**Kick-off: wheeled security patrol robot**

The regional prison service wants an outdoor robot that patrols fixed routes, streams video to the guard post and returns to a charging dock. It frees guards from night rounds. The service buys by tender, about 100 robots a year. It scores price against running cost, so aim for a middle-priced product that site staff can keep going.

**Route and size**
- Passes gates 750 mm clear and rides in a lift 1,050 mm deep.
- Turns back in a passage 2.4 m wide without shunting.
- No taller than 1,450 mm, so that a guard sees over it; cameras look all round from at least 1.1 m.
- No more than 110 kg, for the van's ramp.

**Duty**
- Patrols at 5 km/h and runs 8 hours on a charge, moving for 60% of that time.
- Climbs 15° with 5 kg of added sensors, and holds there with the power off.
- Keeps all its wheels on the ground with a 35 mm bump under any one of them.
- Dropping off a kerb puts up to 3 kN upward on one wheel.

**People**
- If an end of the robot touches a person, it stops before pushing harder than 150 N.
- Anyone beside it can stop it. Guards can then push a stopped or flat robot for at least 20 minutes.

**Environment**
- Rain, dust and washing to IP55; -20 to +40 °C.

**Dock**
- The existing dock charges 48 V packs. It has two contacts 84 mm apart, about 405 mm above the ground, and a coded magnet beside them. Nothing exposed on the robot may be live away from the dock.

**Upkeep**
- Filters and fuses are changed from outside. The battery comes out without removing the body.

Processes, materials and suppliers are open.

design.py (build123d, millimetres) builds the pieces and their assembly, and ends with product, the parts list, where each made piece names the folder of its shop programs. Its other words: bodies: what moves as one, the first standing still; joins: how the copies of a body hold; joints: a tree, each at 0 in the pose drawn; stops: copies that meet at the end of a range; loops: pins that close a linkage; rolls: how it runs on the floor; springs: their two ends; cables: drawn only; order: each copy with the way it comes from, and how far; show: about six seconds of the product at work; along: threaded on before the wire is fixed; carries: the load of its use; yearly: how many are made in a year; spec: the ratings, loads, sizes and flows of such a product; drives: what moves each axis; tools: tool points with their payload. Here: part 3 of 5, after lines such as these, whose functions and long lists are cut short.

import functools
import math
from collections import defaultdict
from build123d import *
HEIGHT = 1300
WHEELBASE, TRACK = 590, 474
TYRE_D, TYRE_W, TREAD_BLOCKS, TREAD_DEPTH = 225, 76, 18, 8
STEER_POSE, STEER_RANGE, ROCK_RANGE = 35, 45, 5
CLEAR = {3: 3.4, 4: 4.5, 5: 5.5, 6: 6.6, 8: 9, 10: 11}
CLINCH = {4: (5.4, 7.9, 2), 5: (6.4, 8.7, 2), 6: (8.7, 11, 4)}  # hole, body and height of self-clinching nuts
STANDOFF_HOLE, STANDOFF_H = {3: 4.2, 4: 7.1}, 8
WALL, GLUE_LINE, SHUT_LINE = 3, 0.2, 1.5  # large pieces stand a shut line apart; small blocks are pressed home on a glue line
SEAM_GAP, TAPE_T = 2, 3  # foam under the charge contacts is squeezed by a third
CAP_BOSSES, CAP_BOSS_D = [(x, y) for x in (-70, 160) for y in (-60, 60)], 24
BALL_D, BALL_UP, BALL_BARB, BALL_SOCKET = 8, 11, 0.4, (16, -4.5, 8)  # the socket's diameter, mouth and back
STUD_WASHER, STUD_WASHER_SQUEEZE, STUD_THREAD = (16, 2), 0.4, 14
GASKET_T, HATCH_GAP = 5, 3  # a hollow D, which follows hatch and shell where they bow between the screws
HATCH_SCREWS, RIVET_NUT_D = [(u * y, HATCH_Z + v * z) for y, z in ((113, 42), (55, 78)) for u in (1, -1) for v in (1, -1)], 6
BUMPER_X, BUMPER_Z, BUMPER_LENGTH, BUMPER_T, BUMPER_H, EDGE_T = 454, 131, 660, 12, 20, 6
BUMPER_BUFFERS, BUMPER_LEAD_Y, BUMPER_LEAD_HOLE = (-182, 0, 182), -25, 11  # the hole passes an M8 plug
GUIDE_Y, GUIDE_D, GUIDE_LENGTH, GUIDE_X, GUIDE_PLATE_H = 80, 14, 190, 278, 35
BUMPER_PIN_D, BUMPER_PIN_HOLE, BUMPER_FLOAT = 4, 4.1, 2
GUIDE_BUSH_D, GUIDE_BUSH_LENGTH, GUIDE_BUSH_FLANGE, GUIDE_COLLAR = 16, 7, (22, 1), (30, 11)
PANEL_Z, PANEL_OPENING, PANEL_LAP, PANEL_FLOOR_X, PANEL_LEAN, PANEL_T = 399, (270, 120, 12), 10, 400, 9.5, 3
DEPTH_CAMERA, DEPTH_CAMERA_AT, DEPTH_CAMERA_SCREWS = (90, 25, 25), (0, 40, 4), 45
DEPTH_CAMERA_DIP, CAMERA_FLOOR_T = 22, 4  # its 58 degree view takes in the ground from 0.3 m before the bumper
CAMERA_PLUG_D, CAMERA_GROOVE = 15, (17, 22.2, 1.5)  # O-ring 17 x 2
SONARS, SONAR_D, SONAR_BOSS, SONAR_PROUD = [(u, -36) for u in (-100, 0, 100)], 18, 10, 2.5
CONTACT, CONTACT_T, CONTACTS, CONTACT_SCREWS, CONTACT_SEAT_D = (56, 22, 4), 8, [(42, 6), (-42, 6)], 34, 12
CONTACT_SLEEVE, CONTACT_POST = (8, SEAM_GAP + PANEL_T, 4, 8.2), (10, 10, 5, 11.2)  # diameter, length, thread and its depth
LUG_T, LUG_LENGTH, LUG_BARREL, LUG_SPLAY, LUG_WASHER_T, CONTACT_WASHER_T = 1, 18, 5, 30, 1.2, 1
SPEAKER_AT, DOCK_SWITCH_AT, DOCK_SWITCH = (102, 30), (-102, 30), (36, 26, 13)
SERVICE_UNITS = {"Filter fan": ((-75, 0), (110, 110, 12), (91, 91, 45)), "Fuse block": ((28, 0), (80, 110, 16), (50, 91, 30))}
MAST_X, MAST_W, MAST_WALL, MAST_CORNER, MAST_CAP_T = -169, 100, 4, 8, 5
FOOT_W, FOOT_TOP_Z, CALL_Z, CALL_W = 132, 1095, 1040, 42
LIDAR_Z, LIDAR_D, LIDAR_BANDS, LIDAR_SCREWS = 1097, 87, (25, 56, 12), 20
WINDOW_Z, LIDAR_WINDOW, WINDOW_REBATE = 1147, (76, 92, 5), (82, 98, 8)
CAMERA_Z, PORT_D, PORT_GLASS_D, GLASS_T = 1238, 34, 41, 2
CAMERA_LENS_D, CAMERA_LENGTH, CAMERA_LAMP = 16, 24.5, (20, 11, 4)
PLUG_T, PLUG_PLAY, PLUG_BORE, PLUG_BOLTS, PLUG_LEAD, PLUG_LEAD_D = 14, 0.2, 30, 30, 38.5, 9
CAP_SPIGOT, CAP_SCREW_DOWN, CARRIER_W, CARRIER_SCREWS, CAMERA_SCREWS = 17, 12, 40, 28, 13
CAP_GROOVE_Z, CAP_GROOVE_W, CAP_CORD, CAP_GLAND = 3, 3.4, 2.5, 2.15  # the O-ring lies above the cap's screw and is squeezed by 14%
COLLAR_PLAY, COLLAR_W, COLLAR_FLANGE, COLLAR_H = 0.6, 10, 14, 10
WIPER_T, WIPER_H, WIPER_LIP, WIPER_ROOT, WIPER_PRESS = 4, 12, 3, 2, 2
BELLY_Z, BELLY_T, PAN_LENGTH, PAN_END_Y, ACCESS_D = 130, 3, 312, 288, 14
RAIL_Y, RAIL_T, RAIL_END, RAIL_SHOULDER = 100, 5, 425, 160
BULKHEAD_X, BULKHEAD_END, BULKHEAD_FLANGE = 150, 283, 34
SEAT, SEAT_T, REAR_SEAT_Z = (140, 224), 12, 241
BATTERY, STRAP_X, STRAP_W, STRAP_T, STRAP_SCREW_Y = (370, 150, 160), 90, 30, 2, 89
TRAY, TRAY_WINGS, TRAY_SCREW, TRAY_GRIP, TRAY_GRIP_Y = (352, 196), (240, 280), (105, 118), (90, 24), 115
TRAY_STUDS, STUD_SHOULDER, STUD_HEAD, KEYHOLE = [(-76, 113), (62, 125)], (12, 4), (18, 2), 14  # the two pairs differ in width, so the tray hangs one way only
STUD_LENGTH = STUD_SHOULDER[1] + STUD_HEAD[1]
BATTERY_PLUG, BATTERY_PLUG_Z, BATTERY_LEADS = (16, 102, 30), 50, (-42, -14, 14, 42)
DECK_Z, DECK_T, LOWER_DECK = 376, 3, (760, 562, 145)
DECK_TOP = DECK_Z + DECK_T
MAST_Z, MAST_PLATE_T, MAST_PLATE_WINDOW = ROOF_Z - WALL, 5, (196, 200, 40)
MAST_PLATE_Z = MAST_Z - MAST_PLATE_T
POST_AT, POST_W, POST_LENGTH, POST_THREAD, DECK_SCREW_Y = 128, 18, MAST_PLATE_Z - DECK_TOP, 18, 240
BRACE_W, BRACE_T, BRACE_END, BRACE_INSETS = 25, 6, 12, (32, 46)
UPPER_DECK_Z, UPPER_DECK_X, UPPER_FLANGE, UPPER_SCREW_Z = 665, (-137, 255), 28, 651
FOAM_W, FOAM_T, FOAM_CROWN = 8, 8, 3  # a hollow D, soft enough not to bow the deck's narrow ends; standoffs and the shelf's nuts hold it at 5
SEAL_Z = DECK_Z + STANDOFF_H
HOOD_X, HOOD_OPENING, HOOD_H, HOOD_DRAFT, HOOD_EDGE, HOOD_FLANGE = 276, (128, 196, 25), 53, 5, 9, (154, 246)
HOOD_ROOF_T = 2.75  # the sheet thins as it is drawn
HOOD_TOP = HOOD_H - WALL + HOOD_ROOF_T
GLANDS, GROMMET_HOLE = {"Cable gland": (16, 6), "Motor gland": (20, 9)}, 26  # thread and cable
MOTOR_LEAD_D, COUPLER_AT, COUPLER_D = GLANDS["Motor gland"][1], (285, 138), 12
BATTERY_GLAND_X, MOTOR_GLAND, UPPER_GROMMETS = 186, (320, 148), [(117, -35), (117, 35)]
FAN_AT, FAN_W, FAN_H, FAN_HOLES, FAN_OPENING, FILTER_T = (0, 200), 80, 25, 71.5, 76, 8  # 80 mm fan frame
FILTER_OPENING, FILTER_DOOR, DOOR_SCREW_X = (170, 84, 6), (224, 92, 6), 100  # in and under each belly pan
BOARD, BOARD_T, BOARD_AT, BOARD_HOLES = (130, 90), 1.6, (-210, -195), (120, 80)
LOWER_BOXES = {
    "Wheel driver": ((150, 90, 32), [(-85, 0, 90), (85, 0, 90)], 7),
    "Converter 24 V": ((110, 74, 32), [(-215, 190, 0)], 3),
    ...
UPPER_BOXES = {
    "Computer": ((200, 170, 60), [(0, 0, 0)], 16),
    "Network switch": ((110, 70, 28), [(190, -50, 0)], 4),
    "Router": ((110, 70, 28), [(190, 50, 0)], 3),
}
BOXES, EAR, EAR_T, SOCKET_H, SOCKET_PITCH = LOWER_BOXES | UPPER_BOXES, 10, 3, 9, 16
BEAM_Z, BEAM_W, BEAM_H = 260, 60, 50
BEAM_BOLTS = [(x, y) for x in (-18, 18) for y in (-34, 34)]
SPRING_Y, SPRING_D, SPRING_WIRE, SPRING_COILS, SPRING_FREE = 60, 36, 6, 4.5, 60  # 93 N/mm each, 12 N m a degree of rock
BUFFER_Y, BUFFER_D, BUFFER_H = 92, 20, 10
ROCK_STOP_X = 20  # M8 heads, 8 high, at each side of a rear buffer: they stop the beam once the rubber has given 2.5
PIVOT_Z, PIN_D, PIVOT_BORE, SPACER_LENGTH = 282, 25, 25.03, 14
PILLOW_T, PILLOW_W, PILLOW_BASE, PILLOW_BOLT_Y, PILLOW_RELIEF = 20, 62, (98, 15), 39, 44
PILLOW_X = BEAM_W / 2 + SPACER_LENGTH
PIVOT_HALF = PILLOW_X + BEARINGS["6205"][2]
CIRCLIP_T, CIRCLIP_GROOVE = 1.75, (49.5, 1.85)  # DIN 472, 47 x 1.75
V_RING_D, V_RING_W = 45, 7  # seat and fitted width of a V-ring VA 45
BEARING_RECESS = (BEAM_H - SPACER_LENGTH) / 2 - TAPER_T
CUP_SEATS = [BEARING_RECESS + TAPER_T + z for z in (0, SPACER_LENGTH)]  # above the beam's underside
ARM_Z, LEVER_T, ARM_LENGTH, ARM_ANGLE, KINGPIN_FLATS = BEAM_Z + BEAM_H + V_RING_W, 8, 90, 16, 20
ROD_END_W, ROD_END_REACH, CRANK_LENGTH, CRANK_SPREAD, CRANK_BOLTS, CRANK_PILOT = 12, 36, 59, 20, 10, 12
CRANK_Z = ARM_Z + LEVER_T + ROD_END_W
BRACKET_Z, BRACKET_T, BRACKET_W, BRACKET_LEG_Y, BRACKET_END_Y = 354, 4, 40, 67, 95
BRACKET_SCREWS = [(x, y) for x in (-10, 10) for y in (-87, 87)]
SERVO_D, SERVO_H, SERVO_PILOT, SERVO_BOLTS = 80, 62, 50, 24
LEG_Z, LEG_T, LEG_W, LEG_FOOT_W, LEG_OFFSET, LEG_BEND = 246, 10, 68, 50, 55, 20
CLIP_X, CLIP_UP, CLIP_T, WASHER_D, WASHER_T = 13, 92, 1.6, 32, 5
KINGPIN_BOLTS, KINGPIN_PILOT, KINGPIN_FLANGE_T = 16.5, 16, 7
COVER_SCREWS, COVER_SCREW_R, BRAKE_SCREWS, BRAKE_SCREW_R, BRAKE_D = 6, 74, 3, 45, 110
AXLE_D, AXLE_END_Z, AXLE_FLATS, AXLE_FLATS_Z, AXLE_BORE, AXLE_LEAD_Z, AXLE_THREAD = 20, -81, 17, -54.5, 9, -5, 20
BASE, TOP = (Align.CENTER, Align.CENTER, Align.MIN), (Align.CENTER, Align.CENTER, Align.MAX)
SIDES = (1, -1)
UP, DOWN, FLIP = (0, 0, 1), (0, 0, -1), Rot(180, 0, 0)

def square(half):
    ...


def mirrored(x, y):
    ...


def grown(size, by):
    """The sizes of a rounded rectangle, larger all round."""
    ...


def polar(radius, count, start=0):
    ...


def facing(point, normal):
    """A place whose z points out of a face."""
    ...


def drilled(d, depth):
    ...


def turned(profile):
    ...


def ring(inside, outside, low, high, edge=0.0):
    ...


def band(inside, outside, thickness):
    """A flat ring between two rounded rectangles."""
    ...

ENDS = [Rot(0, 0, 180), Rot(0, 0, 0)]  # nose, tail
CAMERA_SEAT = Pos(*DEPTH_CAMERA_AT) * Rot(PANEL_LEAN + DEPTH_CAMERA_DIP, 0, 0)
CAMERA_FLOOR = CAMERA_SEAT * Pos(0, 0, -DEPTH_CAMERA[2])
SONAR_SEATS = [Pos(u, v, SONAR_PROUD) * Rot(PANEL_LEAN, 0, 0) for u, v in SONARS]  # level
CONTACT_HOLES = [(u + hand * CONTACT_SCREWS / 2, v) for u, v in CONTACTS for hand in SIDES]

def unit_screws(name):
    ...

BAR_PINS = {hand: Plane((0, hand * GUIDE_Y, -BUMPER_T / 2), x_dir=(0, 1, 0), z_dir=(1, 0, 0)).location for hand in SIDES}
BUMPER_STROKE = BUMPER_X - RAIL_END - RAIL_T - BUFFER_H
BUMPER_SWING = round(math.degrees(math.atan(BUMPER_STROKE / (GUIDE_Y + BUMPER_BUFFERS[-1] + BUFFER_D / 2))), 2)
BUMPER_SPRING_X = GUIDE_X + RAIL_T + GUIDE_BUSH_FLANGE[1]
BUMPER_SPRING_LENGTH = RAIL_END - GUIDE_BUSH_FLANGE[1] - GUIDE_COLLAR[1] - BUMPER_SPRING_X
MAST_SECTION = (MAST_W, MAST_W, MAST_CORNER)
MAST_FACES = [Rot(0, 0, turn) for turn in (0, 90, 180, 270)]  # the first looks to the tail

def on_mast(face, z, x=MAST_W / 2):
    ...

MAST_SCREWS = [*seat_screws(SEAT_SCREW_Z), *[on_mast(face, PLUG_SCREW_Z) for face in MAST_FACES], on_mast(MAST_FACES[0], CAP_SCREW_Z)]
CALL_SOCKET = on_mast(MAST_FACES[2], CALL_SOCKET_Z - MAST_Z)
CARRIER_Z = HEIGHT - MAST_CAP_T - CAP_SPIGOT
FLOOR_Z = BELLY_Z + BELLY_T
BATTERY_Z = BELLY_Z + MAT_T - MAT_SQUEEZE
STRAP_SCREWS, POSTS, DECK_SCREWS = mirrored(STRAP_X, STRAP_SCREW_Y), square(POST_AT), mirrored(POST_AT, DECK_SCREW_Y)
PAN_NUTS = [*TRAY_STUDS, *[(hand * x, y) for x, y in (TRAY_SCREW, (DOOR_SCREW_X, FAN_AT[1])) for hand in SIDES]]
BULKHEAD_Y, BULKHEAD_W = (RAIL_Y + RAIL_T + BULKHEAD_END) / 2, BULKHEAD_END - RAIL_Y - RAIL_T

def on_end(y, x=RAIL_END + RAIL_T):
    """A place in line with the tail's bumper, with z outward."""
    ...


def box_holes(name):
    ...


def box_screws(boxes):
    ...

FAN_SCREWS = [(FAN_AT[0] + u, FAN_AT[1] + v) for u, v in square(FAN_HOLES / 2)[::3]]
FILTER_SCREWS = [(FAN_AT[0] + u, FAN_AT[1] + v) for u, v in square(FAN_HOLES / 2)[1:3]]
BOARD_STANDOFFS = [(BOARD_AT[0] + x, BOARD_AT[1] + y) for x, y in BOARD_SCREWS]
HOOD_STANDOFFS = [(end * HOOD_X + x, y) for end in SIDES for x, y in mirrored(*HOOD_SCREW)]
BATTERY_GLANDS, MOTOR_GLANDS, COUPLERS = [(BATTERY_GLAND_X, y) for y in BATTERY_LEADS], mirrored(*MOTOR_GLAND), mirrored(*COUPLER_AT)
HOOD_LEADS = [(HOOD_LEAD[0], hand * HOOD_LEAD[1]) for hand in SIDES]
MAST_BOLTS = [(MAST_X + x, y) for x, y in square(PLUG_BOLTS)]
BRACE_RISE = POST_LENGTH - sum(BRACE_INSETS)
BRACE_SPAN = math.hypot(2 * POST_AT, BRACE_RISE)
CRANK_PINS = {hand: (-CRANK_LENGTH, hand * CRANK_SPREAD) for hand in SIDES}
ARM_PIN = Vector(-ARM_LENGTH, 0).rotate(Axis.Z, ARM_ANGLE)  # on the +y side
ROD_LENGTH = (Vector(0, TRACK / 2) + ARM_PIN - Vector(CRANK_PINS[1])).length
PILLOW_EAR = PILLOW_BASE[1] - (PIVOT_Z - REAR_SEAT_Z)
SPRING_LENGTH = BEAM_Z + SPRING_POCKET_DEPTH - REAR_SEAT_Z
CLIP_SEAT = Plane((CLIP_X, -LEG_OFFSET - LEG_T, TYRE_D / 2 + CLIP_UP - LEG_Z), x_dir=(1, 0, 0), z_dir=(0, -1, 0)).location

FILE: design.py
def make_servo_case():
    with BuildPart() as case:
        add(turned([(0, SERVO_H), (SERVO_D - 8, SERVO_H, 2), (SERVO_D - 8, 34), (SERVO_D, 34, 1), (SERVO_D, 0, 0.5), (SERVO_PILOT, 0), (SERVO_PILOT, -BRACKET_T, 0.5),
                    (40.1, -BRACKET_T), (40.1, 6.1), (0, 6.1)]))
        with Locations(*[facing((x, y, 0), (0, 0, -1)) for x, y in square(SERVO_BOLTS)]):
            drilled(4, 10)
    return case.part


SERVO_FACE = CRANK_Z + LEVER_T - BRACKET_Z


def make_servo_output():
    with BuildPart() as output:
        add(turned([(0, 6), (40, 6), (40, SERVO_FACE, 0.5), (CRANK_PILOT - 0.04, SERVO_FACE), (CRANK_PILOT - 0.04, SERVO_FACE - 4, 0.5), (0, SERVO_FACE - 4)]))
        with Locations(*[facing((x, y, SERVO_FACE), (0, 0, -1)) for x, y in square(CRANK_BOLTS)]):
            drilled(5, 11)
    return output.part


def make_rod_end():
    with BuildPart() as eye:
        Cylinder(12, 9)
        with Locations(facing((ROD_END_REACH, 0, 0), (1, 0, 0))):
            Cylinder(5.8, ROD_END_REACH - 10, align=TOP)
            drilled(8, 20)
        Sphere(7.98, mode=Mode.SUBTRACT)
    return eye.part


def make_rod_ball():
    with BuildPart() as ball:
        Sphere(7.94)
        Box(20, 20, ROD_END_W, mode=Mode.INTERSECT)
        Cylinder(4.05, ROD_END_W, mode=Mode.SUBTRACT)
    return ball.part


def make_buffer():
    return turned([(0, BUFFER_H), (BUFFER_D, BUFFER_H), (BUFFER_D, 0), (6, 0), (6, -10, 0.6), (0, -10)])


def make_battery():
    with BuildPart() as pack:
        Box(*BATTERY, align=BASE)
        fillet(pack.edges(), 4)
        with Locations((BATTERY[0] / 2, 0, BATTERY_PLUG_Z)):  # its plug is pulled from below
            Box(*BATTERY_PLUG, align=(Align.MIN, Align.CENTER, Align.MIN))
    return pack.part


def sockets(name):
    """In one row, or in two where they would stand too close."""
    (length, width, height), _, count = BOXES[name]
    rows = (0,) if count * SOCKET_PITCH <= length - 2 * EAR else (width / 4, -width / 4)
    across = count // len(rows)
    return [((length - 2 * EAR) * ((k + 0.5) / across - 0.5), y, height + SOCKET_H) for y in rows for k in range(across)]


def keyed_socket(depth):
    Box(12, 12, SOCKET_H + depth, align=TOP)
    with Locations((6, 6, 0)):
        Box(4, 4, SOCKET_H, align=TOP, mode=Mode.SUBTRACT)


def make_box(name, fins=0):
    """A bought box with keyed sockets on top and an ear at each end."""
    length, width, height = BOXES[name][0]
    with BuildPart() as box:
        with BuildSketch():
            RectangleRounded(length, width, 3)
            with Locations(*box_holes(name)):
                Circle(CLEAR[4] / 2, mode=Mode.SUBTRACT)
        extrude(amount=EAR_T)
        Box(length - 2 * EAR, width, height, align=BASE)
        if fins:
            pitch = (length - 3 * EAR) / fins
            with Locations((0, 0, height)):
                with GridLocations(pitch, 0, fins, 1):
                    Box(pitch - 3, width, height / 5, align=TOP, mode=Mode.SUBTRACT)
        with Locations(*sockets(name)):
            keyed_socket(height / 4)
    return box.part


def service_unit(name):
    """Its cover lies on the service panel, on a gasket of its own, and is screwed from behind."""
    _, cover, body = SERVICE_UNITS[name]
    with BuildPart() as unit:
        with BuildSketch():
            RectangleRounded(*cover[:2], 6)
        extrude(amount=cover[2])
        chamfer(unit.edges().group_by(Axis.Z)[-1], 2)
        Box(*body, align=TOP)
        with Locations(*[Pos(x, y, 0) * FLIP for x, y in unit_screws(name)]):
            drilled(4, 8)
    return unit.part


def make_filter_fan():
    """The louvred front swings open for the mat; mat and fan, which air passes, are drawn solid"""
    _, cover, body = SERVICE_UNITS["Filter fan"]
    with BuildPart() as fan:
        add(service_unit("Filter fan"))
        with Locations((0, 0, cover[2])):
            with GridLocations(0, 10, 1, 9):
                Box(body[0] - 5, 6, 8, align=TOP, mode=Mode.SUBTRACT)
        with Locations(Pos(0, 0, -body[2]) * FLIP):
            drilled(FAN_OPENING, 5)
    return fan.part


FUSE_SOCKETS = [(u, v * SOCKET_PITCH, -SERVICE_UNITS["Fuse block"][2][2] - SOCKET_H) for v in range(-2, 3) for u in (-12, 12)]


def make_fuse_block():
    """The fuses lie under its sealed lid, outside; its sockets are inside."""
    _, cover, _ = SERVICE_UNITS["Fuse block"]
    with BuildPart() as block:
        add(service_unit("Fuse block"))
        with Locations((0, 6 - cover[1] / 2, cover[2])):
            Box(24, 6, 3, align=BASE)
        with Locations(*[Pos(*at) * FLIP for at in FUSE_SOCKETS]):
            keyed_socket(1)
    return block.part


def make_cable_lug():
    with BuildPart() as lug:
        with BuildSketch():
            Circle(5)
            Rectangle(LUG_BARREL, LUG_LENGTH, align=(Align.CENTER, Align.MIN))
            Circle(2.65, mode=Mode.SUBTRACT)
        extrude(amount=LUG_T)
        with Locations(facing((0, LUG_LENGTH, LUG_BARREL / 2 + 0.1), (0, 1, 0))):
            Cylinder(LUG_BARREL / 2, 8, align=TOP)
            drilled(2.3, 8)
    return lug.part


def make_dock_switch():
    with BuildPart() as switch:
        Box(*DOCK_SWITCH, align=TOP)
    return switch.part


def fan_frame():
    with BuildSketch() as frame:
        RectangleRounded(FAN_W, FAN_W, 4)
        with Locations(*square(FAN_HOLES / 2)):
            Circle(CLEAR[4] / 2, mode=Mode.SUBTRACT)
    return frame.sketch


def make_fan():
    with BuildPart() as fan:
        with BuildSketch():
            add(fan_frame())
            Circle(FAN_OPENING / 2, mode=Mode.SUBTRACT)
            Circle(16)
            with PolarLocations(27, 7):
                Rectangle(26, 2)
        extrude(amount=FAN_H)
    return fan.part


def make_fan_filter():
    """The mat, which air passes, is drawn solid in its frame"""
    with BuildPart() as cassette:
        extrude(fan_frame(), amount=FILTER_T)
        with Locations((0, 0, FILTER_T)):
            drilled(FAN_OPENING, 3)
        with Locations(*[(x, y, FILTER_T) for x, y in square(FAN_HOLES / 2)]):  # room for the deck's clinch nuts
            Box(9, 9, CLINCH[4][2] + 0.2, align=TOP, mode=Mode.SUBTRACT)
    return cassette.part


def bulb_seal(inside):
    """A hollow D of sponge, drawn solid and at its free height"""
    with BuildPart() as seal:
        add(band(inside, grown(inside, FOAM_W), FOAM_T))
        fillet(seal.edges().group_by(Axis.Z)[-1], FOAM_CROWN)
    return seal.part


def make_deck_seal():
    return bulb_seal(grown(LOWER_DECK, -1 - FOAM_W))


def make_hood_seal():
    return bulb_seal(grown(HOOD_OPENING, 2))


def make_square_ring(inside, cord):
    """An O-ring as it lies in a square groove."""
    with BuildPart() as seal:
        with Locations((0, 0, -cord / 2)):
            add(band(inside, grown(inside, cord), cord))
        fillet([e for e in seal.edges() if abs(e.center().Z) > cord / 4], 0.48 * cord)
    return seal.part


def make_plug_ring():
    with BuildPart() as cord:
        Torus(CAMERA_GROOVE[0] / 2 + 1, 1)
    return cord.part

def make_mast_wiper():
    """A tall lip of soft sponge that leans up against the mast, follows it, and sheds the rain outward; it is drawn free, and slides with about 20 N."""
    with BuildPart() as wiper:
        for root, tip, mode in ((COLLAR_W, WIPER_LIP - WIPER_PRESS, Mode.ADD), (WIPER_ROOT, -WIPER_PRESS, Mode.SUBTRACT)):
            for z, out in ((WIPER_T, root), (WIPER_H, tip)):
                with BuildSketch(Plane.XY.offset(z)):
                    RectangleRounded(*grown(MAST_SECTION, out))
            loft(mode=mode)
        add(band(grown(MAST_SECTION, WIPER_ROOT), grown(MAST_SECTION, COLLAR_W), WIPER_T))
    return wiper.part


STUD_Z = STUD_WASHER[1] - STUD_WASHER_SQUEEZE


def make_ball_stud():
    centre = BALL_UP - STUD_Z
    with BuildPart() as stud:
        add(turned([(0, centre), (4, centre), (4, 1), (STUD_WASHER[0], 1), (STUD_WASHER[0], 0), (5, 0), (5, -STUD_THREAD, 0.5), (0, -STUD_THREAD)]))
        with BuildSketch():
            RegularPolygon(5, 6, major_radius=False)
        extrude(amount=4)
        with Locations((0, 0, centre)):
            Sphere(BALL_D / 2)
    return stud.part


def make_ball_socket():
    (d, mouth, back), bore, throat = BALL_SOCKET, BALL_D + 0.2, BALL_D - 2 * BALL_BARB
    return turned([(0, back), (d, back), (d, mouth), (bore + 0.4, mouth), (throat, -2.6), (throat, -2), (bore, -1), (bore, BALL_D / 2), (0, BALL_D / 2)])


def make_bumper_pin():
    return turned([(0, BUMPER_H / 2), (BUMPER_PIN_D, BUMPER_H / 2, 0.4), (BUMPER_PIN_D, -BUMPER_H / 2, 0.4), (0, -BUMPER_H / 2)])


def make_guide_bush():
    (flange, thick), bore, outside = GUIDE_BUSH_FLANGE, GUIDE_D + 0.1, GUIDE_BUSH_D + 0.06
    return turned([(bore, thick, 0.3), (flange, thick), (flange, 0), (outside, 0), (outside, -GUIDE_BUSH_LENGTH, 0.3), (bore, -GUIDE_BUSH_LENGTH)])


def make_guide_collar():
    """Its clamping screw lies sunk in it, across the slit"""
    with BuildPart() as collar:
        add(ring(GUIDE_D, GUIDE_COLLAR[0], 0, GUIDE_COLLAR[1], 0.5))
        Box(GUIDE_COLLAR[0], 1.6, GUIDE_COLLAR[1], align=(Align.MIN, Align.CENTER, Align.MIN), mode=Mode.SUBTRACT)
    return collar.part


def make_lead_coupler():
    with BuildPart() as coupler:
        add(turned([(0, 14), (8, 14, 0.5), (8, 3), (COUPLER_D, 3), (COUPLER_D, -9, 0.5), (8, -9), (8, -18, 0.5), (0, -18)]))
        add(make_nut(COUPLER_D, 15, 3))
    return coupler.part


def make_gland(name):
    """It is split, so that it closes round a lead that has its plug on."""
    d, lead = GLANDS[name]
    with BuildPart() as gland:
        add(turned([(lead + 0.1, 20), (d + 2, 20, 2), (d + 2, 4), (d, 4), (d, -9, 0.6), (lead + 0.1, -9)]))
        add(make_nut(d, d + 3, 4))
    return gland.part


def make_cable_clip():
    with BuildPart() as clip:
        with BuildSketch(Plane.XZ):
            with Locations((-CLIP_X, 0)):
                Rectangle(CLIP_X + 6, CLIP_T, align=(Align.MIN, Align.MIN))
            with Locations((-CLIP_X, CLIP_T + MOTOR_LEAD_D / 2)):
                Circle(CLIP_T + MOTOR_LEAD_D / 2 - 0.1)
                Circle(MOTOR_LEAD_D / 2, mode=Mode.SUBTRACT)
        extrude(amount=6, both=True)
        with Locations((0, 0, CLIP_T)):
            drilled(CLEAR[5], CLIP_T)
    return clip.part


def make_grommet(hole, wall):
    bore = hole - 6
    return turned([(bore, wall + 2, 0.8), (hole + 6, wall + 2, 0.8), (hole + 6, wall), (hole, wall), (hole, 0), (hole + 3, 0), (hole + 1, -2), (bore, -2, 0.8)])


def make_lidar():
    base, belt, lid = LIDAR_BANDS
    with BuildPart() as lidar:
        add(turned([(0, base + belt + lid), (LIDAR_D, base + belt + lid, 2), (LIDAR_D, base + belt), (LIDAR_D - 10, base + belt), (LIDAR_D - 10, base), (LIDAR_D, base), (LIDAR_D, 0, 1), (0, 0)]))
        with Locations(*[facing((x, y, 0), (0, 0, -1)) for x, y in square(LIDAR_SCREWS)]):
            drilled(4, 9)
    return lidar.part


def make_lidar_window():
    return ring(LIDAR_D - 10, LIDAR_D - 2, LIDAR_BANDS[0], sum(LIDAR_BANDS[:2]))


def make_camera():
    with BuildPart() as camera:
        Box(32, 32, 1.6, align=BASE)
        Box(17, 17, 11, align=BASE)
        Cylinder(CAMERA_LENS_D / 2, CAMERA_LENGTH, align=BASE)
        chamfer(camera.edges().sort_by(Axis.Z)[-1], 1.5)
        with Locations(*[(hand * CAMERA_SCREWS, hand * CAMERA_SCREWS, 1.6) for hand in SIDES]):
            drilled(2.4, 1.6)
    return camera.part


def make_camera_lamp():
    """One sits on each camera's barrel above the lens, and one below it."""
    width, height, thick = CAMERA_LAMP
    with BuildPart() as lamp:
        with BuildSketch(Plane.XY.offset(CAMERA_LENGTH - 2)):
            with Locations((0, PORT_D / 2)):
                Rectangle(width, height, align=(Align.CENTER, Align.MAX))
            Circle(PORT_D / 2 - 0.5, mode=Mode.INTERSECT)
            Circle(CAMERA_LENS_D / 2, mode=Mode.SUBTRACT)
        extrude(amount=-thick)
    return lamp.part


def make_port_glass():
    with BuildPart() as glass:
        Cylinder(PORT_GLASS_D / 2 - 0.5, GLASS_T, align=TOP)
    return glass.part


def make_window_glass():
    with BuildPart() as glass:
        with BuildSketch():
            RectangleRounded(*grown(WINDOW_REBATE, -0.5))
        extrude(amount=-GLASS_T)
    return glass.part


def make_call_bezel():
    with BuildPart() as bezel:
        with BuildSketch():
            RectangleRounded(CALL_W, CALL_W, 8)
        extrude(amount=2.5)
        with BuildSketch(Plane.XY.offset(1)):
            RectangleRounded(20, 20, 6)
        extrude(amount=2, mode=Mode.SUBTRACT)
    return bezel.part


def make_call_key():
    with BuildPart() as key:
        with BuildSketch(Plane.XY.offset(1)):
            RectangleRounded(20, 20, 6)
        extrude(amount=2)
    return key.part


def make_depth_camera():
    width, height, depth = DEPTH_CAMERA
    with BuildPart() as camera:
        with BuildSketch():
            SlotOverall(width, height)
        extrude(amount=-depth)
        with Locations((-30, 0), (-8, 0), (18, 0), (32, 0)):
            drilled(9, 1)
        with Locations(*[facing((hand * DEPTH_CAMERA_SCREWS / 2, 0, -depth), (0, 0, -1)) for hand in SIDES]):
            drilled(3, 7)
    return camera.part


def make_sonar():
    """Its rubber sleeve is 0.8 over the hole, and a barb springs out behind the boss."""
    return turned([(0, 1.5), (SONAR_D + 4, 1.5, 1), (SONAR_D + 4, 0), (SONAR_D + 0.8, 0), (SONAR_D + 0.8, -10.5), (SONAR_D + 2, -10.5), (SONAR_D - 1, -16), (0, -16)])


def make_speaker():
    return turned([(0, -6), (16, -6), (40, 0), (50, 0), (50, -4), (28, -12), (28, -20), (0, -20)])


def make_stop_button():
    return turned([(0, 30), (30, 30), (40, 26), (40, 20), (22, 18), (22, 10), (29, 10, 1), (29, 0), (22, 0), (22, -42), (0, -42)])


def make_main_switch():
    with BuildPart() as switch:
        add(turned([(0, 6), (36, 6, 2), (36, 0), (22, 0), (22, -34), (0, -34)]))
        Box(8, 32, 18, align=BASE)
    return switch.part


def make_key_switch():
    with BuildPart() as switch:
        add(turned([(0, 12), (29, 12, 2), (29, 0), (22, 0), (22, -42), (0, -42)]))
        with Locations((0, 0, 12)):
            Box(2, 9, 6, align=TOP, mode=Mode.SUBTRACT)
    return switch.part


def make_panel_nut():
    return ring(22, 29, -6, 0)


def make_antenna():
    return turned([(0, 16), (80, 16, 5), (80, 0), (0, 0)])


def make_safety_edge():
    with BuildPart() as edge:
        with BuildSketch(Plane.XZ) as section:
            Rectangle(BUMPER_H, EDGE_T, align=(Align.CENTER, Align.MIN))
            fillet(section.vertices().group_by(Axis.Y)[-1], 5)
        extrude(amount=BUMPER_LENGTH / 2, both=True)
    return edge.part


def make_rivet_nut():
    """Its tall head stops the hatch over the foam, and its end is closed."""
    return turned([(4, HATCH_GAP), (9, HATCH_GAP), (9, 0), (RIVET_NUT_D, 0), (RIVET_NUT_D, -11), (0, -11), (0, -9), (4, -9)])


# ================================================================ standard fasteners
CAP_HEADS = {3: 5.5, 4: 7, 5: 8.5, 6: 10, 8: 13}
BUTTON_HEADS = {4: (7.6, 2.2), 5: (9.5, 2.75), 6: (10.5, 3.3), 8: (14, 4.4)}
HEX_KEYS = {3: 2, 4: 2.5, 5: 3, 6: 4, 8: 5}


def make_screw(name):
    """A screw by its standard's name, such as ISO4762 M4x12."""
    kind, size = name.split()
    d, length = (float(v) for v in size.lstrip("M").split("x"))
    shank = [(d, -length, 0.1 * d), (0, -length)]
    with BuildPart() as screw:
        if kind == "ISO4762":
            top = d
            add(turned([(0, top), (CAP_HEADS[d], top, 0.1 * d), (CAP_HEADS[d], 0), (d, 0), *shank]))
        elif kind == "ISO7380":
            head, top = BUTTON_HEADS[d]
            add(turned([(0, top), (0.5 * head, top), (0.85 * head, 0.55 * top), (head, 0.15 * top), (head, 0), (d, 0), *shank]))
        elif kind == "ISO10642":
            top = 0
            add(turned([(0, 0), (2.24 * d, 0), (d, -0.62 * d), *shank]))
        elif kind == "ISO4017":
            add(turned([(0, 0), (d, 0), *shank]))
            with BuildSketch():
                RegularPolygon(0.8 * d, 6, major_radius=False)
            extrude(amount=0.64 * d)
        elif kind == "TAPPING":
            add(turned([(0, 0.83 * d), (1.9 * d, 0.83 * d, 0.3 * d), (1.9 * d, 0), (d, 0), (d, 0.8 * d - length), (0.2 * d, -length), (0, -length)]))
        else:
            add(turned([(0, 0), (d, 0, 0.1 * d), *shank]))
        if kind in ("ISO4762", "ISO7380", "ISO10642"):
            with BuildSketch(Plane.XY.offset(top)):
                RegularPolygon((0.75 * d if kind == "ISO4762" else HEX_KEYS[d]) / 2, 6, major_radius=False)
            extrude(amount=-0.4 * d, mode=Mode.SUBTRACT)
    return screw.part


def make_nut(d, flats, height):
    with BuildPart() as nut:
        with BuildSketch():
            RegularPolygon(flats / 2, 6, major_radius=False)
            Circle(d / 2, mode=Mode.SUBTRACT)
        extrude(amount=height)
    return nut.part


def make_clinch_nut(d):
    hole, body, height = CLINCH[d]
    return turned([(d, height), (body, height), (body, 0), (hole, 0), (hole, -0.9), (d, -0.9)])


def make_standoff(d):
    return ring(d, STANDOFF_HOLE[d], 0, STANDOFF_H)


# ================================================================ where each copy goes, and in which order
# Every screw, axle nut and tie-rod nut is set in medium threadlocker, which also seals those that pierce a hub, the mast, a panel or the deck;
# hub covers, seal sleeves and seal collars are bedded in non-setting sealant. Neither is listed as a join
PLACES, BODIES, JOINS = defaultdict(list), defaultdict(list, frame=[]), []
JOINTS, LOOPS, DRIVES, WHEELS, CABLES, SPRINGS, STOPS = [], [], [], [], [], [], []
SCREWS = {"Cap screw": "ISO4762", "Button screw": "ISO7380", "Countersunk screw": "ISO10642", "Hex bolt": "ISO4017", "Tapping screw": "TAPPING", "Threaded rod": "ROD"}


def point(at, spot=(0, 0, 0)):
    return [round(v, 4) for v in (at * Pos(Vector(spot))).position]


def way(at, direction=UP):
    return [round(v, 6) for v in (at * Pos(Vector(direction))).position - at.position]


def put(piece, at, body="frame"):
    PLACES[piece].append(at)
    BODIES[body].append(f"{piece}-{len(PLACES[piece])}")
    return BODIES[body][-1]


def step(copies, direction=UP, travel=0, at=Pos()):
    copies = [copies] if isinstance(copies, str) else copies
    return {"put": copies, "from": way(at, direction), "travel": travel} if travel else {"put": copies}


def group(name, steps, direction=UP, travel=0, at=Pos()):
    return [{"group": name, "steps": steps}, step("@" + name, direction, travel, at)]


def round_a_corner(copies, *moves):
    return {"put": copies, "path": [list(move) for move in moves]}


def screw(piece, places, body="frame", travel=None):
    """Screws that go in along their own axes: one step for each direction."""
    sets = defaultdict(list)
    for at in places:
        sets[tuple(way(at))].append(put(piece, at, body))
    return [step(copies, direction, travel or float(piece.rpartition("x")[2]) + 6) for direction, copies in sets.items()]


def washered(piece, washer, places, thickness):
    """Screws that all go in one way, each through a washer or spacer that stands on its place."""
    return [step([put(washer, at) for at in places], UP, thickness + 10, places[0]), *screw(piece, [at * Pos(0, 0, thickness) for at in places])]


def bearing(size, at, inner_body, outer_body):
    return [put(f"Bearing {size} inner ring", at, inner_body), put(f"Bearing {size} outer ring", at, outer_body)]


def join(kind, first, *others):
    JOINS.extend([first, other, kind] for other in others)


def hinge(name, on, at, **more):
    JOINTS.append({"name": name, "type": "hinge", "on": on, "moves": name, "at": point(at), "axis": way(at), **more})


def pressed_in(sheet, piece, places, side=UP, travel=12, kind="press"):
    """Nuts, standoffs or grommets that go into a sheet from one side."""
    fitted = [put(piece, at) for at in places]
    join(kind, sheet, *fitted)
    return step(fitted, side, travel)


def stuck_on(piece, soft, at, side=UP, travel=20):
    seal = put(soft, at)
    join("glue", piece, seal)
    return step(seal, side, travel)


def with_inserts(piece, at, holes_at, body="frame"):
    """A printed block with its threaded inserts, which are melted in from below"""
    block, inserts = put(piece, at, body), [put("Threaded insert", place * FLIP, body) for place in holes_at]
    join("press", block, *inserts)
    return block, [step(block), step(inserts, DOWN, 15)]


def crank_pin(crank, hand):
    return Vector(CRANK_PINS[hand]).rotate(Axis.Z, crank)


def steer_angle(crank, hand):
    """How far the linkage turns the wheel on one side for an angle of the crank."""
    reach = crank_pin(crank, hand) - Vector(0, hand * TRACK / 2)
    spread = math.acos((ARM_LENGTH**2 + reach.length**2 - ROD_LENGTH**2) / (2 * ARM_LENGTH * reach.length))
    return (math.degrees(math.atan2(reach.Y, reach.X) - hand * spread) - hand * ARM_ANGLE) % 360 - 180


def fit_wheel(name, at, leg):
    """A hub motor: the axle carries the stator and the brake's magnet; shell, magnet ring and cover turn with the tyre."""
    wheel, side = name + " wheel", at * facing((0, 1 - AXLE_D / 2, AXLE_LEAD_Z), (0, -1, 0))
    axle, shell, cover = put("Wheel axle", at, leg), put("Hub shell", at, wheel), put("Hub cover", at, wheel)
    stator = [put("Stator", at, leg), put("Winding", at * Pos(0, 0, 20), leg), put("Winding", at * Pos(0, 0, -13), leg), put("Hall board", at, leg)]
    magnets, encoder, tyre, seal = (put(piece, at, wheel) for piece in ("Magnet ring", "Encoder ring", "Tyre", "Shaft seal"))
    outer, inner = bearing("6003", at * Pos(0, 0, 32), leg, wheel), bearing("6004", at * Pos(0, 0, -44), leg, wheel)
    join("press", shell, outer[1], tyre)
    join("press", cover, inner[1], seal)
    join("glue", shell, magnets, encoder)
    join("glue", *stator)  # wound and varnished by the motor's maker
    bushes = [put("Core bush", side, leg), put("Motor lead bush", at * Pos(0, 0, AXLE_END_Z) * FLIP, leg)]
    join("glue", axle, *bushes)
    hinge(wheel, leg, at * (FLIP if way(at)[1] > 0 else Pos()))
    DRIVES.append({"joint": wheel, "by": [stator[0], magnets], "rated": 15, "peak": 30, "speed": 710, "brake": True})
    WHEELS.append([wheel, tyre])
    return [
        step(shell), step(encoder, DOWN, 80, at), step(magnets, DOWN, 70, at), step(outer, DOWN, 90, at), step(tyre, DOWN, 90, at),
        *group(name + " stator", [step(axle), step(bushes[0], UP, 15, side), step(bushes[1], DOWN, 15, at), step(put("Key", at, leg), (0, 1, 0), 20, at),
                                  step(stator, DOWN, 125, at), step(put("Brake magnet", at, leg), DOWN, 90, at)], DOWN, 90, at),
        *group(name + " cover", [step(cover), step(seal, UP, 30, at), step(inner, UP, 25, at), step(put("Brake armature", at, wheel), UP, 15, at),
                                 *screw("Button screw M4x10", [at * Pos(x, y, -38) * FLIP for x, y in polar(BRAKE_SCREW_R, BRAKE_SCREWS)], wheel)], DOWN, 70, at),
        *screw("Button screw M4x10", [at * Pos(x, y, -38) * FLIP for x, y in polar(COVER_SCREW_R, COVER_SCREWS)], wheel),
        step(put("Seal sleeve", at, leg), DOWN, 50, at)]


def fit_corner(name, at, hand, beam, carrier):
    """A kingpin in two tapered roller bearings, with its leg and wheel below the beam and its arm above.

    The spacer between the cones is faced until they run without play; the bore is packed with grease and shut by a V-ring at each end."""
    leg = name + " leg"
    own = at * Rot(0, 0, 90 - 90 * hand)
    hub = own * Pos(0, 0, TYRE_D / 2) * Rot(-90, 0, 0)
    pin, on_beam = put("Kingpin", own * Pos(0, 0, LEG_Z), leg), Pos(at.position) * Pos(0, 0, BEAM_Z)
    clips = [put("Circlip", on_beam * Pos(0, 0, z), carrier) for z in (CUP_SEATS[0] + CIRCLIP_T, CUP_SEATS[1])]
    races, seals = [], []
    for side in (at * Pos(0, 0, BEAM_Z - V_RING_W), at * Pos(0, 0, ARM_Z) * FLIP):
        seat = side * Pos(0, 0, V_RING_W + BEARING_RECESS)
        cone, cup, collar, lip = put("Taper cone", seat, leg), put("Taper cup", seat, carrier), put("Seal collar", side, leg), put("V-ring", side, leg)
        join("press", beam, cup)
        join("press", collar, lip)
        races.append(step([cone, cup], DOWN, 30, side))
        seals.append(group(collar, [step(collar), step(lip, UP, 15, side)], UP, 90))
    hinge(leg, carrier, at * Pos(0, 0, BEAM_Z + BEAM_H / 2))
    top, clip = at * Pos(0, 0, ARM_Z + LEVER_T), own * Pos(0, 0, LEG_Z) * CLIP_SEAT
    return hub, [
        step(clips[0], DOWN, 30), step(clips[1], UP, 30), races[0], step(put("Inner spacer", at * Pos(0, 0, BEAM_Z + CUP_SEATS[0]), leg), UP, 45), races[1],
        *group(leg, [step(put("Leg", own * Pos(0, 0, LEG_Z), leg)), step(pin, UP, 15),
                     *screw("Countersunk screw M6x16", [own * Pos(x, y, LEG_Z + KINGPIN_FLANGE_T) for x, y in square(KINGPIN_BOLTS)], leg), *seals[0]], DOWN, 80),
        *seals[1], step(put("Steering arm", at * Pos(0, 0, ARM_Z + LEVER_T / 2) * Rot(90 - 90 * hand, 0, 0), leg), UP, 20),
        step(put("End washer", top, leg), UP, 10), *screw("Hex bolt M10x20", [top * Pos(0, 0, WASHER_T)], leg),
        *group(name + " wheel", fit_wheel(name, hub, leg), UP, 50, hub),
        step(put("Axle washer", hub * Pos(0, 0, -LEG_OFFSET - LEG_T) * FLIP, leg), DOWN, 25, hub),
        step(put("Axle nut", hub * Pos(0, 0, -LEG_OFFSET - LEG_T - 3) * FLIP, leg), DOWN, 25, hub),
        step(put("Cable clip", clip, leg), UP, 15, clip), *screw("Button screw M5x8", [clip * Pos(0, 0, CLIP_T)], leg)]


TIE_ROD_LENGTH = 150


def fit_steering(end, at, crank, carrier, names):
    """The servo on its bridge, its crank, and a threaded rod to each arm."""
    steer, spun = end + " steering", at * Rot(0, 0, crank)
    servo = [put("Servo case", at * Pos(0, 0, BRACKET_Z), carrier), put("Servo output", spun * Pos(0, 0, BRACKET_Z), steer)]
    hinge(steer, carrier, at * Pos(0, 0, BRACKET_Z), range=[-STEER_RANGE - crank, STEER_RANGE - crank])
    DRIVES.append({"joint": steer, "by": servo, "rated": 20, "peak": 40, "speed": 60})
    unit = [step(put("Servo bracket", at * Pos(0, 0, BEAM_Z + BEAM_H), carrier)), step(servo, UP, 25),
            *screw("Button screw M4x10", [at * Pos(x, y, BRACKET_Z - BRACKET_T) * FLIP for x, y in square(SERVO_BOLTS)], carrier),
            step(put("Crank", spun * Pos(0, 0, CRANK_Z), steer), DOWN, 45),
            *screw("Cap screw M5x16", [spun * Pos(x, y, CRANK_Z) * FLIP for x, y in square(CRANK_BOLTS)], steer)]
    last = []
    for hand in SIDES:
        rod, leg = names[hand] + " rod", names[hand] + " leg"
        near = crank_pin(crank, hand)
        far = Vector(0, hand * TRACK / 2) + Vector(ARM_PIN.X, hand * ARM_PIN.Y).rotate(Axis.Z, steer_angle(crank, hand))
        start = at * Pos(near.X, near.Y, CRANK_Z - ROD_END_W / 2) * Rot(0, 0, math.degrees(math.atan2((far - near).Y, (far - near).X)))
        finish = start * Pos(ROD_LENGTH, 0, 0) * Rot(0, 0, 180)
        parts = [step(put(f"Threaded rod M8x{TIE_ROD_LENGTH}", start * facing(((ROD_LENGTH + TIE_ROD_LENGTH) / 2, 0, 0), (1, 0, 0)), rod))]
        for eye, body in ((start, steer), (finish, leg)):
            parts += [step(put("Lock nut", eye * Pos(ROD_END_REACH, 0, 0) * Rot(0, 90, 0), rod), (-1, 0, 0), 25, eye),
                      step([put("Rod end", eye, rod), put("Rod end ball", eye, body)], (-1, 0, 0), 25, eye)]
        hinge(rod, steer, start)  # the rod ends are ball joints that turn in one plane
        LOOPS.append({"between": [rod, leg], "at": point(finish), "axis": list(UP)})
        unit += [*group(rod, parts, DOWN, 30), *screw("Button screw M8x20", [start * Pos(0, 0, -ROD_END_W / 2) * FLIP], steer)]
        last += screw("Button screw M8x20", [finish * Pos(0, 0, ROD_END_W / 2)], leg)
    return [*group(steer, unit, UP, 60), *screw("Button screw M6x16", [at * Pos(x, y, BEAM_Z + BEAM_H + BRACKET_T) for x, y in BRACKET_SCREWS], carrier), *last]


def fit_pivot(at, beam):
    """The rear beam's tube, clamped between two bearings in pillow blocks, with its springs and buffers on the seat."""
    axis = at * Plane((0, 0, PIVOT_Z), x_dir=(0, 1, 0), z_dir=(1, 0, 0)).location
    tube = put("Pivot tube", axis, "rock")
    on_beam, on_frame, bolts = [step(tube, UP, 100, axis)], [], []
    for hand in SIDES:
        side = axis * Rot(0, 90 - 90 * hand, 0)
        block = side * Pos(0, 0, PILLOW_X) * Rot(0, 180, 0)
        pillow, rings = put("Pillow block", block), bearing("6205", side * Pos(0, 0, PILLOW_X), "rock", "frame")
        join("press", pillow, rings[1])
        on_beam += [step(put("Inner spacer", side * Pos(0, 0, BEAM_W / 2), "rock"), UP, 40, side),
                    *group(pillow, [step(pillow), step(rings, DOWN, 25, side)], UP, 30, side),
                    step(put("End washer", side * Pos(0, 0, PIVOT_HALF), "rock"), UP, 15, side), *screw("Hex bolt M10x20", [side * Pos(0, 0, PIVOT_HALF + WASHER_T)], "rock")]
        bolts += [block * facing((x * PILLOW_BOLT_Y, PILLOW_EAR, -PILLOW_T / 2), (0, 1, 0)) for x in SIDES]
        seat = at * Pos(0, hand * SPRING_Y, REAR_SEAT_Z)
        spring, stop = put("Centring spring", seat), put("Buffer", at * Pos(0, hand * BUFFER_Y, REAR_SEAT_Z))
        on_frame += [step([stop, put("Buffer", seat)], UP, 20), step(spring, UP, 20),
                     *screw("Cap screw M8x12", [at * Pos(x * ROCK_STOP_X, hand * BUFFER_Y, REAR_SEAT_Z) for x in SIDES])]
        SPRINGS.append({"copy": spring, "from": ["frame", point(seat)], "to": ["rock", point(seat, (0, 0, SPRING_LENGTH))]})
        STOPS.append({"joint": "rock", "at": -hand * ROCK_RANGE, "between": [beam, stop]})
    return on_beam, on_frame, screw("Cap screw M8x25", bolts)


HUBS, PLATES = {}, []


def fit_axle(end, turn, crank):
    at, rocks = turn * Pos(WHEELBASE / 2, 0, 0), end == "rear"
    carrier = "rock" if rocks else "frame"
    names = {hand: end + (" right" if point(at, (0, hand, 0))[1] > 0 else " left") for hand in SIDES}
    beam = put("Axle beam", at * Pos(0, 0, BEAM_Z), carrier)
    steps, before = [step(beam)], []
    if rocks:
        hinge("rock", "frame", at * Pos(0, 0, PIVOT_Z) * Rot(0, 90, 0), range=[-ROCK_RANGE, ROCK_RANGE])
        on_beam, before, bolts = fit_pivot(at, beam)
        steps += on_beam
    else:
        bolts = screw("Cap screw M8x60", [at * Pos(x, y, BEAM_Z + BEAM_H) for x, y in BEAM_BOLTS])
    for hand in SIDES:
        hub, more = fit_corner(names[hand], at * Pos(0, hand * TRACK / 2, 0) * Rot(0, 0, steer_angle(crank, hand)), hand, beam, carrier)
        HUBS[names[hand]] = hub, hand, at, carrier
        steps += more
    return [*before, *group(end + " axle", steps, UP, 320), *bolts, *fit_steering(end, at, crank, carrier, names)]


def fit_frame():
    """TIG welded in a jig; the nuts are clinched in after coating."""
    rails = [put("Rail", Pos(0, y, FLOOR_Z) * Rot(90, 0, 0)) for y in (-RAIL_Y, RAIL_Y + RAIL_T)]
    steps, late = [step(rails[0])], []
    for turn, z in zip(ENDS, (BEAM_Z, REAR_SEAT_Z)):
        seat, plate, guide = put("Axle seat", turn * Pos(WHEELBASE / 2, 0, z)), put("End plate", turn), put("Guide plate", turn)
        for piece in (seat, plate, guide):
            join("weld", piece, *rails)
        steps += [step(seat, UP, 150), step(plate, (1, 0, 0), 60, turn), step(guide, DOWN, 40)]
        PLATES.append((plate, guide))
    steps.append(step(rails[1], (0, 1, 0), 120))
    for turn, hand, rail in zip(ENDS, SIDES[::-1], rails):
        pan = put("Belly pan", Pos(0, 0, BELLY_Z + BELLY_T / 2) * Rot(90 - 90 * hand, 0, 0))
        join("weld", pan, rail)
        steps.append(step(pan, DOWN, 20))
        late.append(pressed_in(pan, "Clinch nut M6", [Pos(x, hand * y, FLOOR_Z) for x, y in PAN_NUTS]))
        for end in SIDES:
            wall = put("Bulkhead", turn * Pos(end * BULKHEAD_X, BULKHEAD_Y, FLOOR_Z) * Rot(0, 0, 90 - 90 * end))
            join("weld", wall, pan, rail)
            steps.append(step(wall, (0, 1, 0), 200, turn))
            late.append(pressed_in(wall, "Clinch nut M6", [turn * Pos(end * POST_AT, DECK_SCREW_Y, DECK_Z - BELLY_T) * FLIP], DOWN))
    return [*steps, *late]


def fit_bumper(end, turn, plate, guide):
    """The bar is pinned to two sprung rods that slide each by itself: a hit off centre swings it about the far rod, either way, and puts no moment on the bushes.

    Its edge trips at 15 N, before the springs yield: at 22 N on a tip, 110 N in the middle. The buffers then lead a push into the frame.
    From the creep speed of 0.08 m/s the robot stops in 7.9, down a wet 15 degree slope: 6.4 for 80 ms of delay, and 1.5 on the brakes at 2.2 m/s2.
    Before it meets a buffer the bar gives 14 in the middle, 21 at a tip and 8.2 at a rod; the edge gives 3 more, and the apron stands 24 behind the bar."""
    body, face, out = end + " bar", turn * on_end(0, BUMPER_X + BUMPER_T), way(turn, (1, 0, 0))
    slides = {1: end + " bumper", -1: end + " floating rod"}
    bar, edge = put("Bumper bar", face, body), put("Safety edge", face, body)
    join("glue", bar, edge)
    buffers = [put("Buffer", turn * on_end(y)) for y in BUMPER_BUFFERS]
    steps, rods, pins = [step(buffers, out, 20), pressed_in(plate, "Split grommet", [turn * on_end(BUMPER_LEAD_Y, RAIL_END)], out, kind="snap")], [], []
    for hand, slide in slides.items():
        y = hand * GUIDE_Y
        outer, inner = put("Guide bush", turn * on_end(y, RAIL_END) * FLIP), put("Guide bush", turn * on_end(y, GUIDE_X + RAIL_T))
        seat, rod = turn * on_end(y, BUMPER_SPRING_X), put("Guide rod", turn * on_end(y, BUMPER_X + BUMPER_T / 2), slide)
        spring, collar = put("Bumper spring", seat), put("Guide collar", seat * Pos(0, 0, BUMPER_SPRING_LENGTH), slide)
        rods.append(rod)
        pins.append(put("Bumper pin", face * BAR_PINS[hand], slide))
        join("press", plate, outer)
        join("press", guide, inner)
        join("press", rod, pins[-1])
        join("clamp", collar, rod)
        steps += [step(outer, (-1, 0, 0), 15, turn), step(inner, out, 15), step(collar, DOWN, 40), step(spring, DOWN, 40)]
        SPRINGS.append({"copy": spring, "from": ["frame", point(seat)], "to": [slide, point(seat, (0, 0, BUMPER_SPRING_LENGTH))]})
        JOINTS.append({"name": slide, "type": "slide", "on": "frame", "moves": slide, "at": point(turn * on_end(y, RAIL_END)), "axis": way(face, DOWN),
                       **({"range": [0, BUMPER_STROKE]} if hand > 0 else {})})
        STOPS.append({"joint": slide if hand > 0 else body, "at": 0, "between": [collar, outer]})
    hinge(body, slides[1], face * BAR_PINS[1], range=[0, BUMPER_SWING])
    LOOPS.append({"type": "slot", "between": [body, slides[-1]], "at": point(face * BAR_PINS[-1]), "axis": list(UP), "along": way(face, (0, 1, 0))})
    STOPS.extend([{"joint": slides[1], "at": BUMPER_STROKE, "between": [bar, buffers[1]]}, {"joint": body, "at": BUMPER_SWING, "between": [bar, buffers[0]]}])
    slider = [step(bar), step(rods, DOWN, 20, face), step(pins, DOWN, 25), step(edge, out, 20)]
    return [*steps, *group(end + " bumper", slider, out, GUIDE_LENGTH + 10)]


def fit_battery():
    """The pack goes in from below on its tray, and comes out that way with the robot on stands: one plug, four screws and a push."""
    tray = put("Battery tray", Pos(0, 0, BELLY_Z - BELLY_T))
    steps = [step(tray), pressed_in(tray, "Clinch nut M6", [Pos(x, y, BELLY_Z - BELLY_T) * FLIP for x, y in STRAP_SCREWS], DOWN),
             stuck_on(tray, "Battery mat", Pos(0, 0, BELLY_Z), UP, 40), step(put("Battery", Pos(0, 0, BATTERY_Z)), UP, 40),
             step([put("Battery strap", Pos(hand * STRAP_X, 0, BELLY_Z)) for hand in SIDES], UP, 180),
             *screw("Button screw M6x10", [Pos(x, y, BELLY_Z + STRAP_T) for x, y in STRAP_SCREWS])]
    studs = [Pos(x, hand * y, BELLY_Z) for x, y in TRAY_STUDS for hand in SIDES]
    return [step([put("Tray stud", at) for at in studs], DOWN, 15), *screw("Button screw M6x16", [at * Pos(0, 0, -STUD_LENGTH) * FLIP for at in studs]),
            {"group": "battery", "steps": steps}, round_a_corner(["@battery"], (-KEYHOLE, 0, 0), (0, 0, -180)),
            *screw("Button screw M6x12", [Pos(x, y, BELLY_Z - BELLY_T) * FLIP for x, y in mirrored(*TRAY_SCREW)])]


def fit_boxes(deck, z, boxes):
    """Each box is screwed down by its ears from above, so that it can be changed by itself."""
    return [pressed_in(deck, "Clinch nut M4", [Pos(x, y, z) * FLIP for x, y in box_screws(boxes)], DOWN),
            step([put(name, Pos(x, y, z + DECK_T) * Rot(0, 0, turn)) for name in boxes for x, y, turn in boxes[name][1]], UP, 20),
            *screw("Button screw M4x10", [Pos(x, y, z + DECK_T + EAR_T) for x, y in box_screws(boxes)])]


def fit_glands(places, wall, piece="Cable gland", nut="Gland nut"):
    return [step([put(piece, at) for at in places], UP, 25), step([put(nut, at * Pos(0, 0, -wall) * FLIP) for at in places], DOWN, 55)]


HOODS = [turn * Pos(HOOD_X, 0, SEAL_Z) for turn in ENDS]

def fit_power_deck():
    """Its fan blows out the air that the service panel's filter lets in; its own cassette keeps splashes out, and hangs under the deck, where it is changed through the belly pan's door."""
    deck = put("Lower deck", Pos(0, 0, DECK_Z))
    steps = [step(deck), pressed_in(deck, "Standoff M3", [Pos(x, y, DECK_Z) for x, y in BOARD_STANDOFFS], DOWN),
             pressed_in(deck, "Standoff M4", [Pos(x, y, DECK_Z) for x, y in HOOD_STANDOFFS], DOWN),
             pressed_in(deck, "Clinch nut M4", [Pos(x, y, DECK_Z) * FLIP for x, y in FAN_SCREWS + FILTER_SCREWS], DOWN),
             *fit_glands([Pos(x, y, DECK_TOP) for x, y in BATTERY_GLANDS], DECK_T),
             *fit_glands([Pos(x, y, DECK_TOP) for x, y in MOTOR_GLANDS], DECK_T, "Motor gland", "Motor gland nut"),
             *fit_glands([Pos(x, y, DECK_TOP) for x, y in COUPLERS], DECK_T, "Lead coupler", "Coupler nut"),
             stuck_on(deck, "Deck seal", Pos(0, 0, DECK_TOP)), *[stuck_on(deck, "Hood seal", at * Pos(0, 0, DECK_TOP - SEAL_Z)) for at in HOODS],
             *fit_boxes(deck, DECK_Z, LOWER_BOXES),
             step(put("Fan", Pos(*FAN_AT, DECK_TOP)), UP, 20), *screw("Button screw M4x35", [Pos(x, y, DECK_TOP + FAN_H) for x, y in FAN_SCREWS]),
             step(put("Fan filter", Pos(*FAN_AT, DECK_Z - FILTER_T)), DOWN, 20),
             *screw("Button screw M4x10", [Pos(x, y, DECK_Z - FILTER_T) * FLIP for x, y in FILTER_SCREWS]),
             step(put("Control board", Pos(*BOARD_AT, SEAL_Z)), UP, 30), *screw("Cap screw M3x8", [Pos(x, y, SEAL_Z + BOARD_T) for x, y in BOARD_STANDOFFS])]
    hoods = []
    for at in HOODS:
        hood = put("Servo hood", at)
        hoods += group(hood, [step(hood), *fit_glands([at * Pos(x, y, HOOD_TOP) for x, y in HOOD_LEADS], HOOD_ROOF_T)], UP, 60)
    return [*group("power deck", steps, UP, 80), *screw("Button screw M6x12", [Pos(x, y, DECK_TOP) for x, y in DECK_SCREWS]),
            *hoods, *screw("Button screw M4x10", [Pos(x, y, SEAL_Z + WALL) for x, y in HOOD_STANDOFFS]),
            step([put("Filter door", Pos(0, hand * FAN_AT[1], BELLY_Z - BELLY_T)) for hand in SIDES], DOWN, 20),
            *screw("Button screw M6x12", [Pos(x, y, BELLY_Z - BELLY_T) * FLIP for x, y in mirrored(DOOR_SCREW_X, FAN_AT[1])])]


def fit_tower():
    """Four posts, screwed to the bulkheads through the deck, carry the computer deck and the mast plate."""
    deck = put("Upper deck", Pos(0, 0, UPPER_DECK_Z))
    upper = [step(deck), pressed_in(deck, "Grommet", [Pos(x, y, UPPER_DECK_Z) for x, y in UPPER_GROMMETS], kind="snap"), *fit_boxes(deck, UPPER_DECK_Z, UPPER_BOXES)]
    steps = [step([put("Post", Pos(x, y, DECK_TOP)) for x, y in POSTS], UP, 70), *screw("Button screw M6x20", [Pos(x, y, DECK_Z - BELLY_T) * FLIP for x, y in POSTS]),
             *group("computer deck", upper, UP, 330),
             *screw("Button screw M6x16", [facing((x, y - math.copysign(POST_W / 2 + DECK_T, y), UPPER_SCREW_Z), (0, -y, 0)) for x, y in POSTS])]
    for turn, inset in ((0, BRACE_INSETS[0]), (90, BRACE_INSETS[1]), (180, BRACE_INSETS[0])):
        at = Rot(0, 0, turn) * Plane((0, POST_AT + POST_W / 2, DECK_TOP + inset + BRACE_RISE / 2), x_dir=(2 * POST_AT, 0, BRACE_RISE), z_dir=(0, 1, 0)).location
        steps += [step(put("Brace", at), UP, 20, at), *screw("Button screw M6x20", [at * Pos(end * BRACE_SPAN / 2, 0, BRACE_T) for end in SIDES])]
    plate = put("Mast plate", Pos(0, 0, MAST_PLATE_Z))
    top = [step(plate), pressed_in(plate, "Clinch nut M5", [Pos(x, y, MAST_PLATE_Z) * FLIP for x, y in CAP_BOSSES], DOWN)]
    return [*steps, *group("mast plate", top, UP, 20), *screw("Countersunk screw M6x20", [Pos(x, y, MAST_Z) for x, y in POSTS])]


MAST, TUBE = Pos(MAST_X, 0, 0), Pos(MAST_X, 0, MAST_Z)


def fit_mast():
    tube, cap = put("Mast tube", TUBE), put("Mast cap", MAST * Pos(0, 0, HEIGHT - MAST_CAP_T))
    lidar = [step(put("Lidar seat", MAST * Pos(0, 0, LIDAR_Z - PLUG_T))), step([put(piece, MAST * Pos(0, 0, LIDAR_Z)) for piece in ("Lidar", "Lidar window")], UP, 20),
             *screw("Cap screw M4x20", [MAST * Pos(x, y, LIDAR_Z - PLUG_T) * FLIP for x, y in square(LIDAR_SCREWS)])]
    cord = step(put("Cap O-ring", MAST * Pos(0, 0, HEIGHT - MAST_CAP_T - CAP_GROOVE_Z - CAP_GROOVE_W / 2)), DOWN, 15)
    head = [step(cap), cord, step(put("Camera carrier", MAST * Pos(0, 0, CARRIER_Z)), DOWN, 20),
            *screw("Button screw M4x10", [MAST * Pos(hand * CARRIER_SCREWS, hand * CARRIER_SCREWS, CARRIER_Z - 4) * FLIP for hand in SIDES])]
    panes = []
    for face in MAST_FACES:
        at, port = MAST * on_mast(face, CAMERA_Z, CARRIER_W / 2), MAST * on_mast(face, CAMERA_Z)
        camera = [put("Camera", at), *[put("Camera lamp", at * Rot(0, 0, turn)) for turn in (0, 180)]]
        head += [step(camera, UP, 30, at), *screw("Tapping screw 2.2x6.5", [at * Pos(hand * CAMERA_SCREWS, hand * CAMERA_SCREWS, 1.6) for hand in SIDES])]
        glass = [put("Port glass", port), put("Window glass", MAST * on_mast(face, WINDOW_Z))]
        join("glue", tube, *glass)
        panes.append(step(glass, UP, 10, port))
    mast = [step(tube), *group("lidar", lidar, UP, 230), step(put("Mast plug", TUBE), DOWN, 25), *group("camera head", head, UP, 100),
            *screw("Countersunk screw M4x12", [TUBE * at for at in MAST_SCREWS]), *panes, stuck_on(tube, "Call socket", TUBE * CALL_SOCKET, (-1, 0, 0))]
    return [*group("mast", mast, UP, 20), *screw("Button screw M6x16", [Pos(x, y, MAST_PLATE_Z) * FLIP for x, y in MAST_BOLTS])]


def panel_switch(piece, at, wall):
    return [step(put(piece, at), UP, 50, at), step(put("Panel nut", at * Pos(0, 0, -wall)), DOWN, 50, at)]


def fit_panel(piece, at):
    """A sensor panel; its sonars are pushed in from outside once the shelf has passed their seats."""
    panel, floor = put(piece, at), at * CAMERA_FLOOR
    sonars = [put("Ultrasonic sensor", at * seat) for seat in SONAR_SEATS]
    join("press", panel, *sonars)
    steps = [step(panel), step(put("Plug O-ring", floor * Pos(0, 0, 1 - CAMERA_GROOVE[2])), UP, 35, floor), step(put("Depth camera", at * CAMERA_SEAT), UP, 35, floor),
             *screw("Cap screw M3x8", [floor * Pos(hand * DEPTH_CAMERA_SCREWS / 2, 0, -CAMERA_FLOOR_T) * FLIP for hand in SIDES])]
    if piece == "Tail panel":
        sleeves = [at * Pos(u, v, -PANEL_T) * FLIP for u, v in CONTACT_HOLES]
        posts = [at * Pos(u, v, SEAM_GAP - CONTACT_POST[1]) * Rot(0, 180, math.copysign(LUG_SPLAY, u)) for u, v in CONTACTS]
        steps += [*[step([put(part, at * Pos(u, v, w)) for u, v in CONTACTS], UP, 25, at) for part, w in (("Contact gasket", 0), ("Charge contact", SEAM_GAP))],
                  *washered("Button screw M4x8", "Contact washer", sleeves, CONTACT_WASHER_T), step([put("Cable lug", post) for post in posts], DOWN, 15, at),
                  *washered("Button screw M5x12", "Lug washer", [post * Pos(0, 0, LUG_T) for post in posts], LUG_WASHER_T),
                  *[stuck_on(panel, part, at * Pos(*spot, -PANEL_T), way(at, DOWN)) for part, spot in (("Speaker", SPEAKER_AT), ("Dock switch", DOCK_SWITCH_AT))]]
    return panel, group(piece, steps, (-1, 0, 0) if piece == "Tail panel" else (1, 0, 0), 80), step(sonars, UP, 25, at * SONAR_SEATS[0])
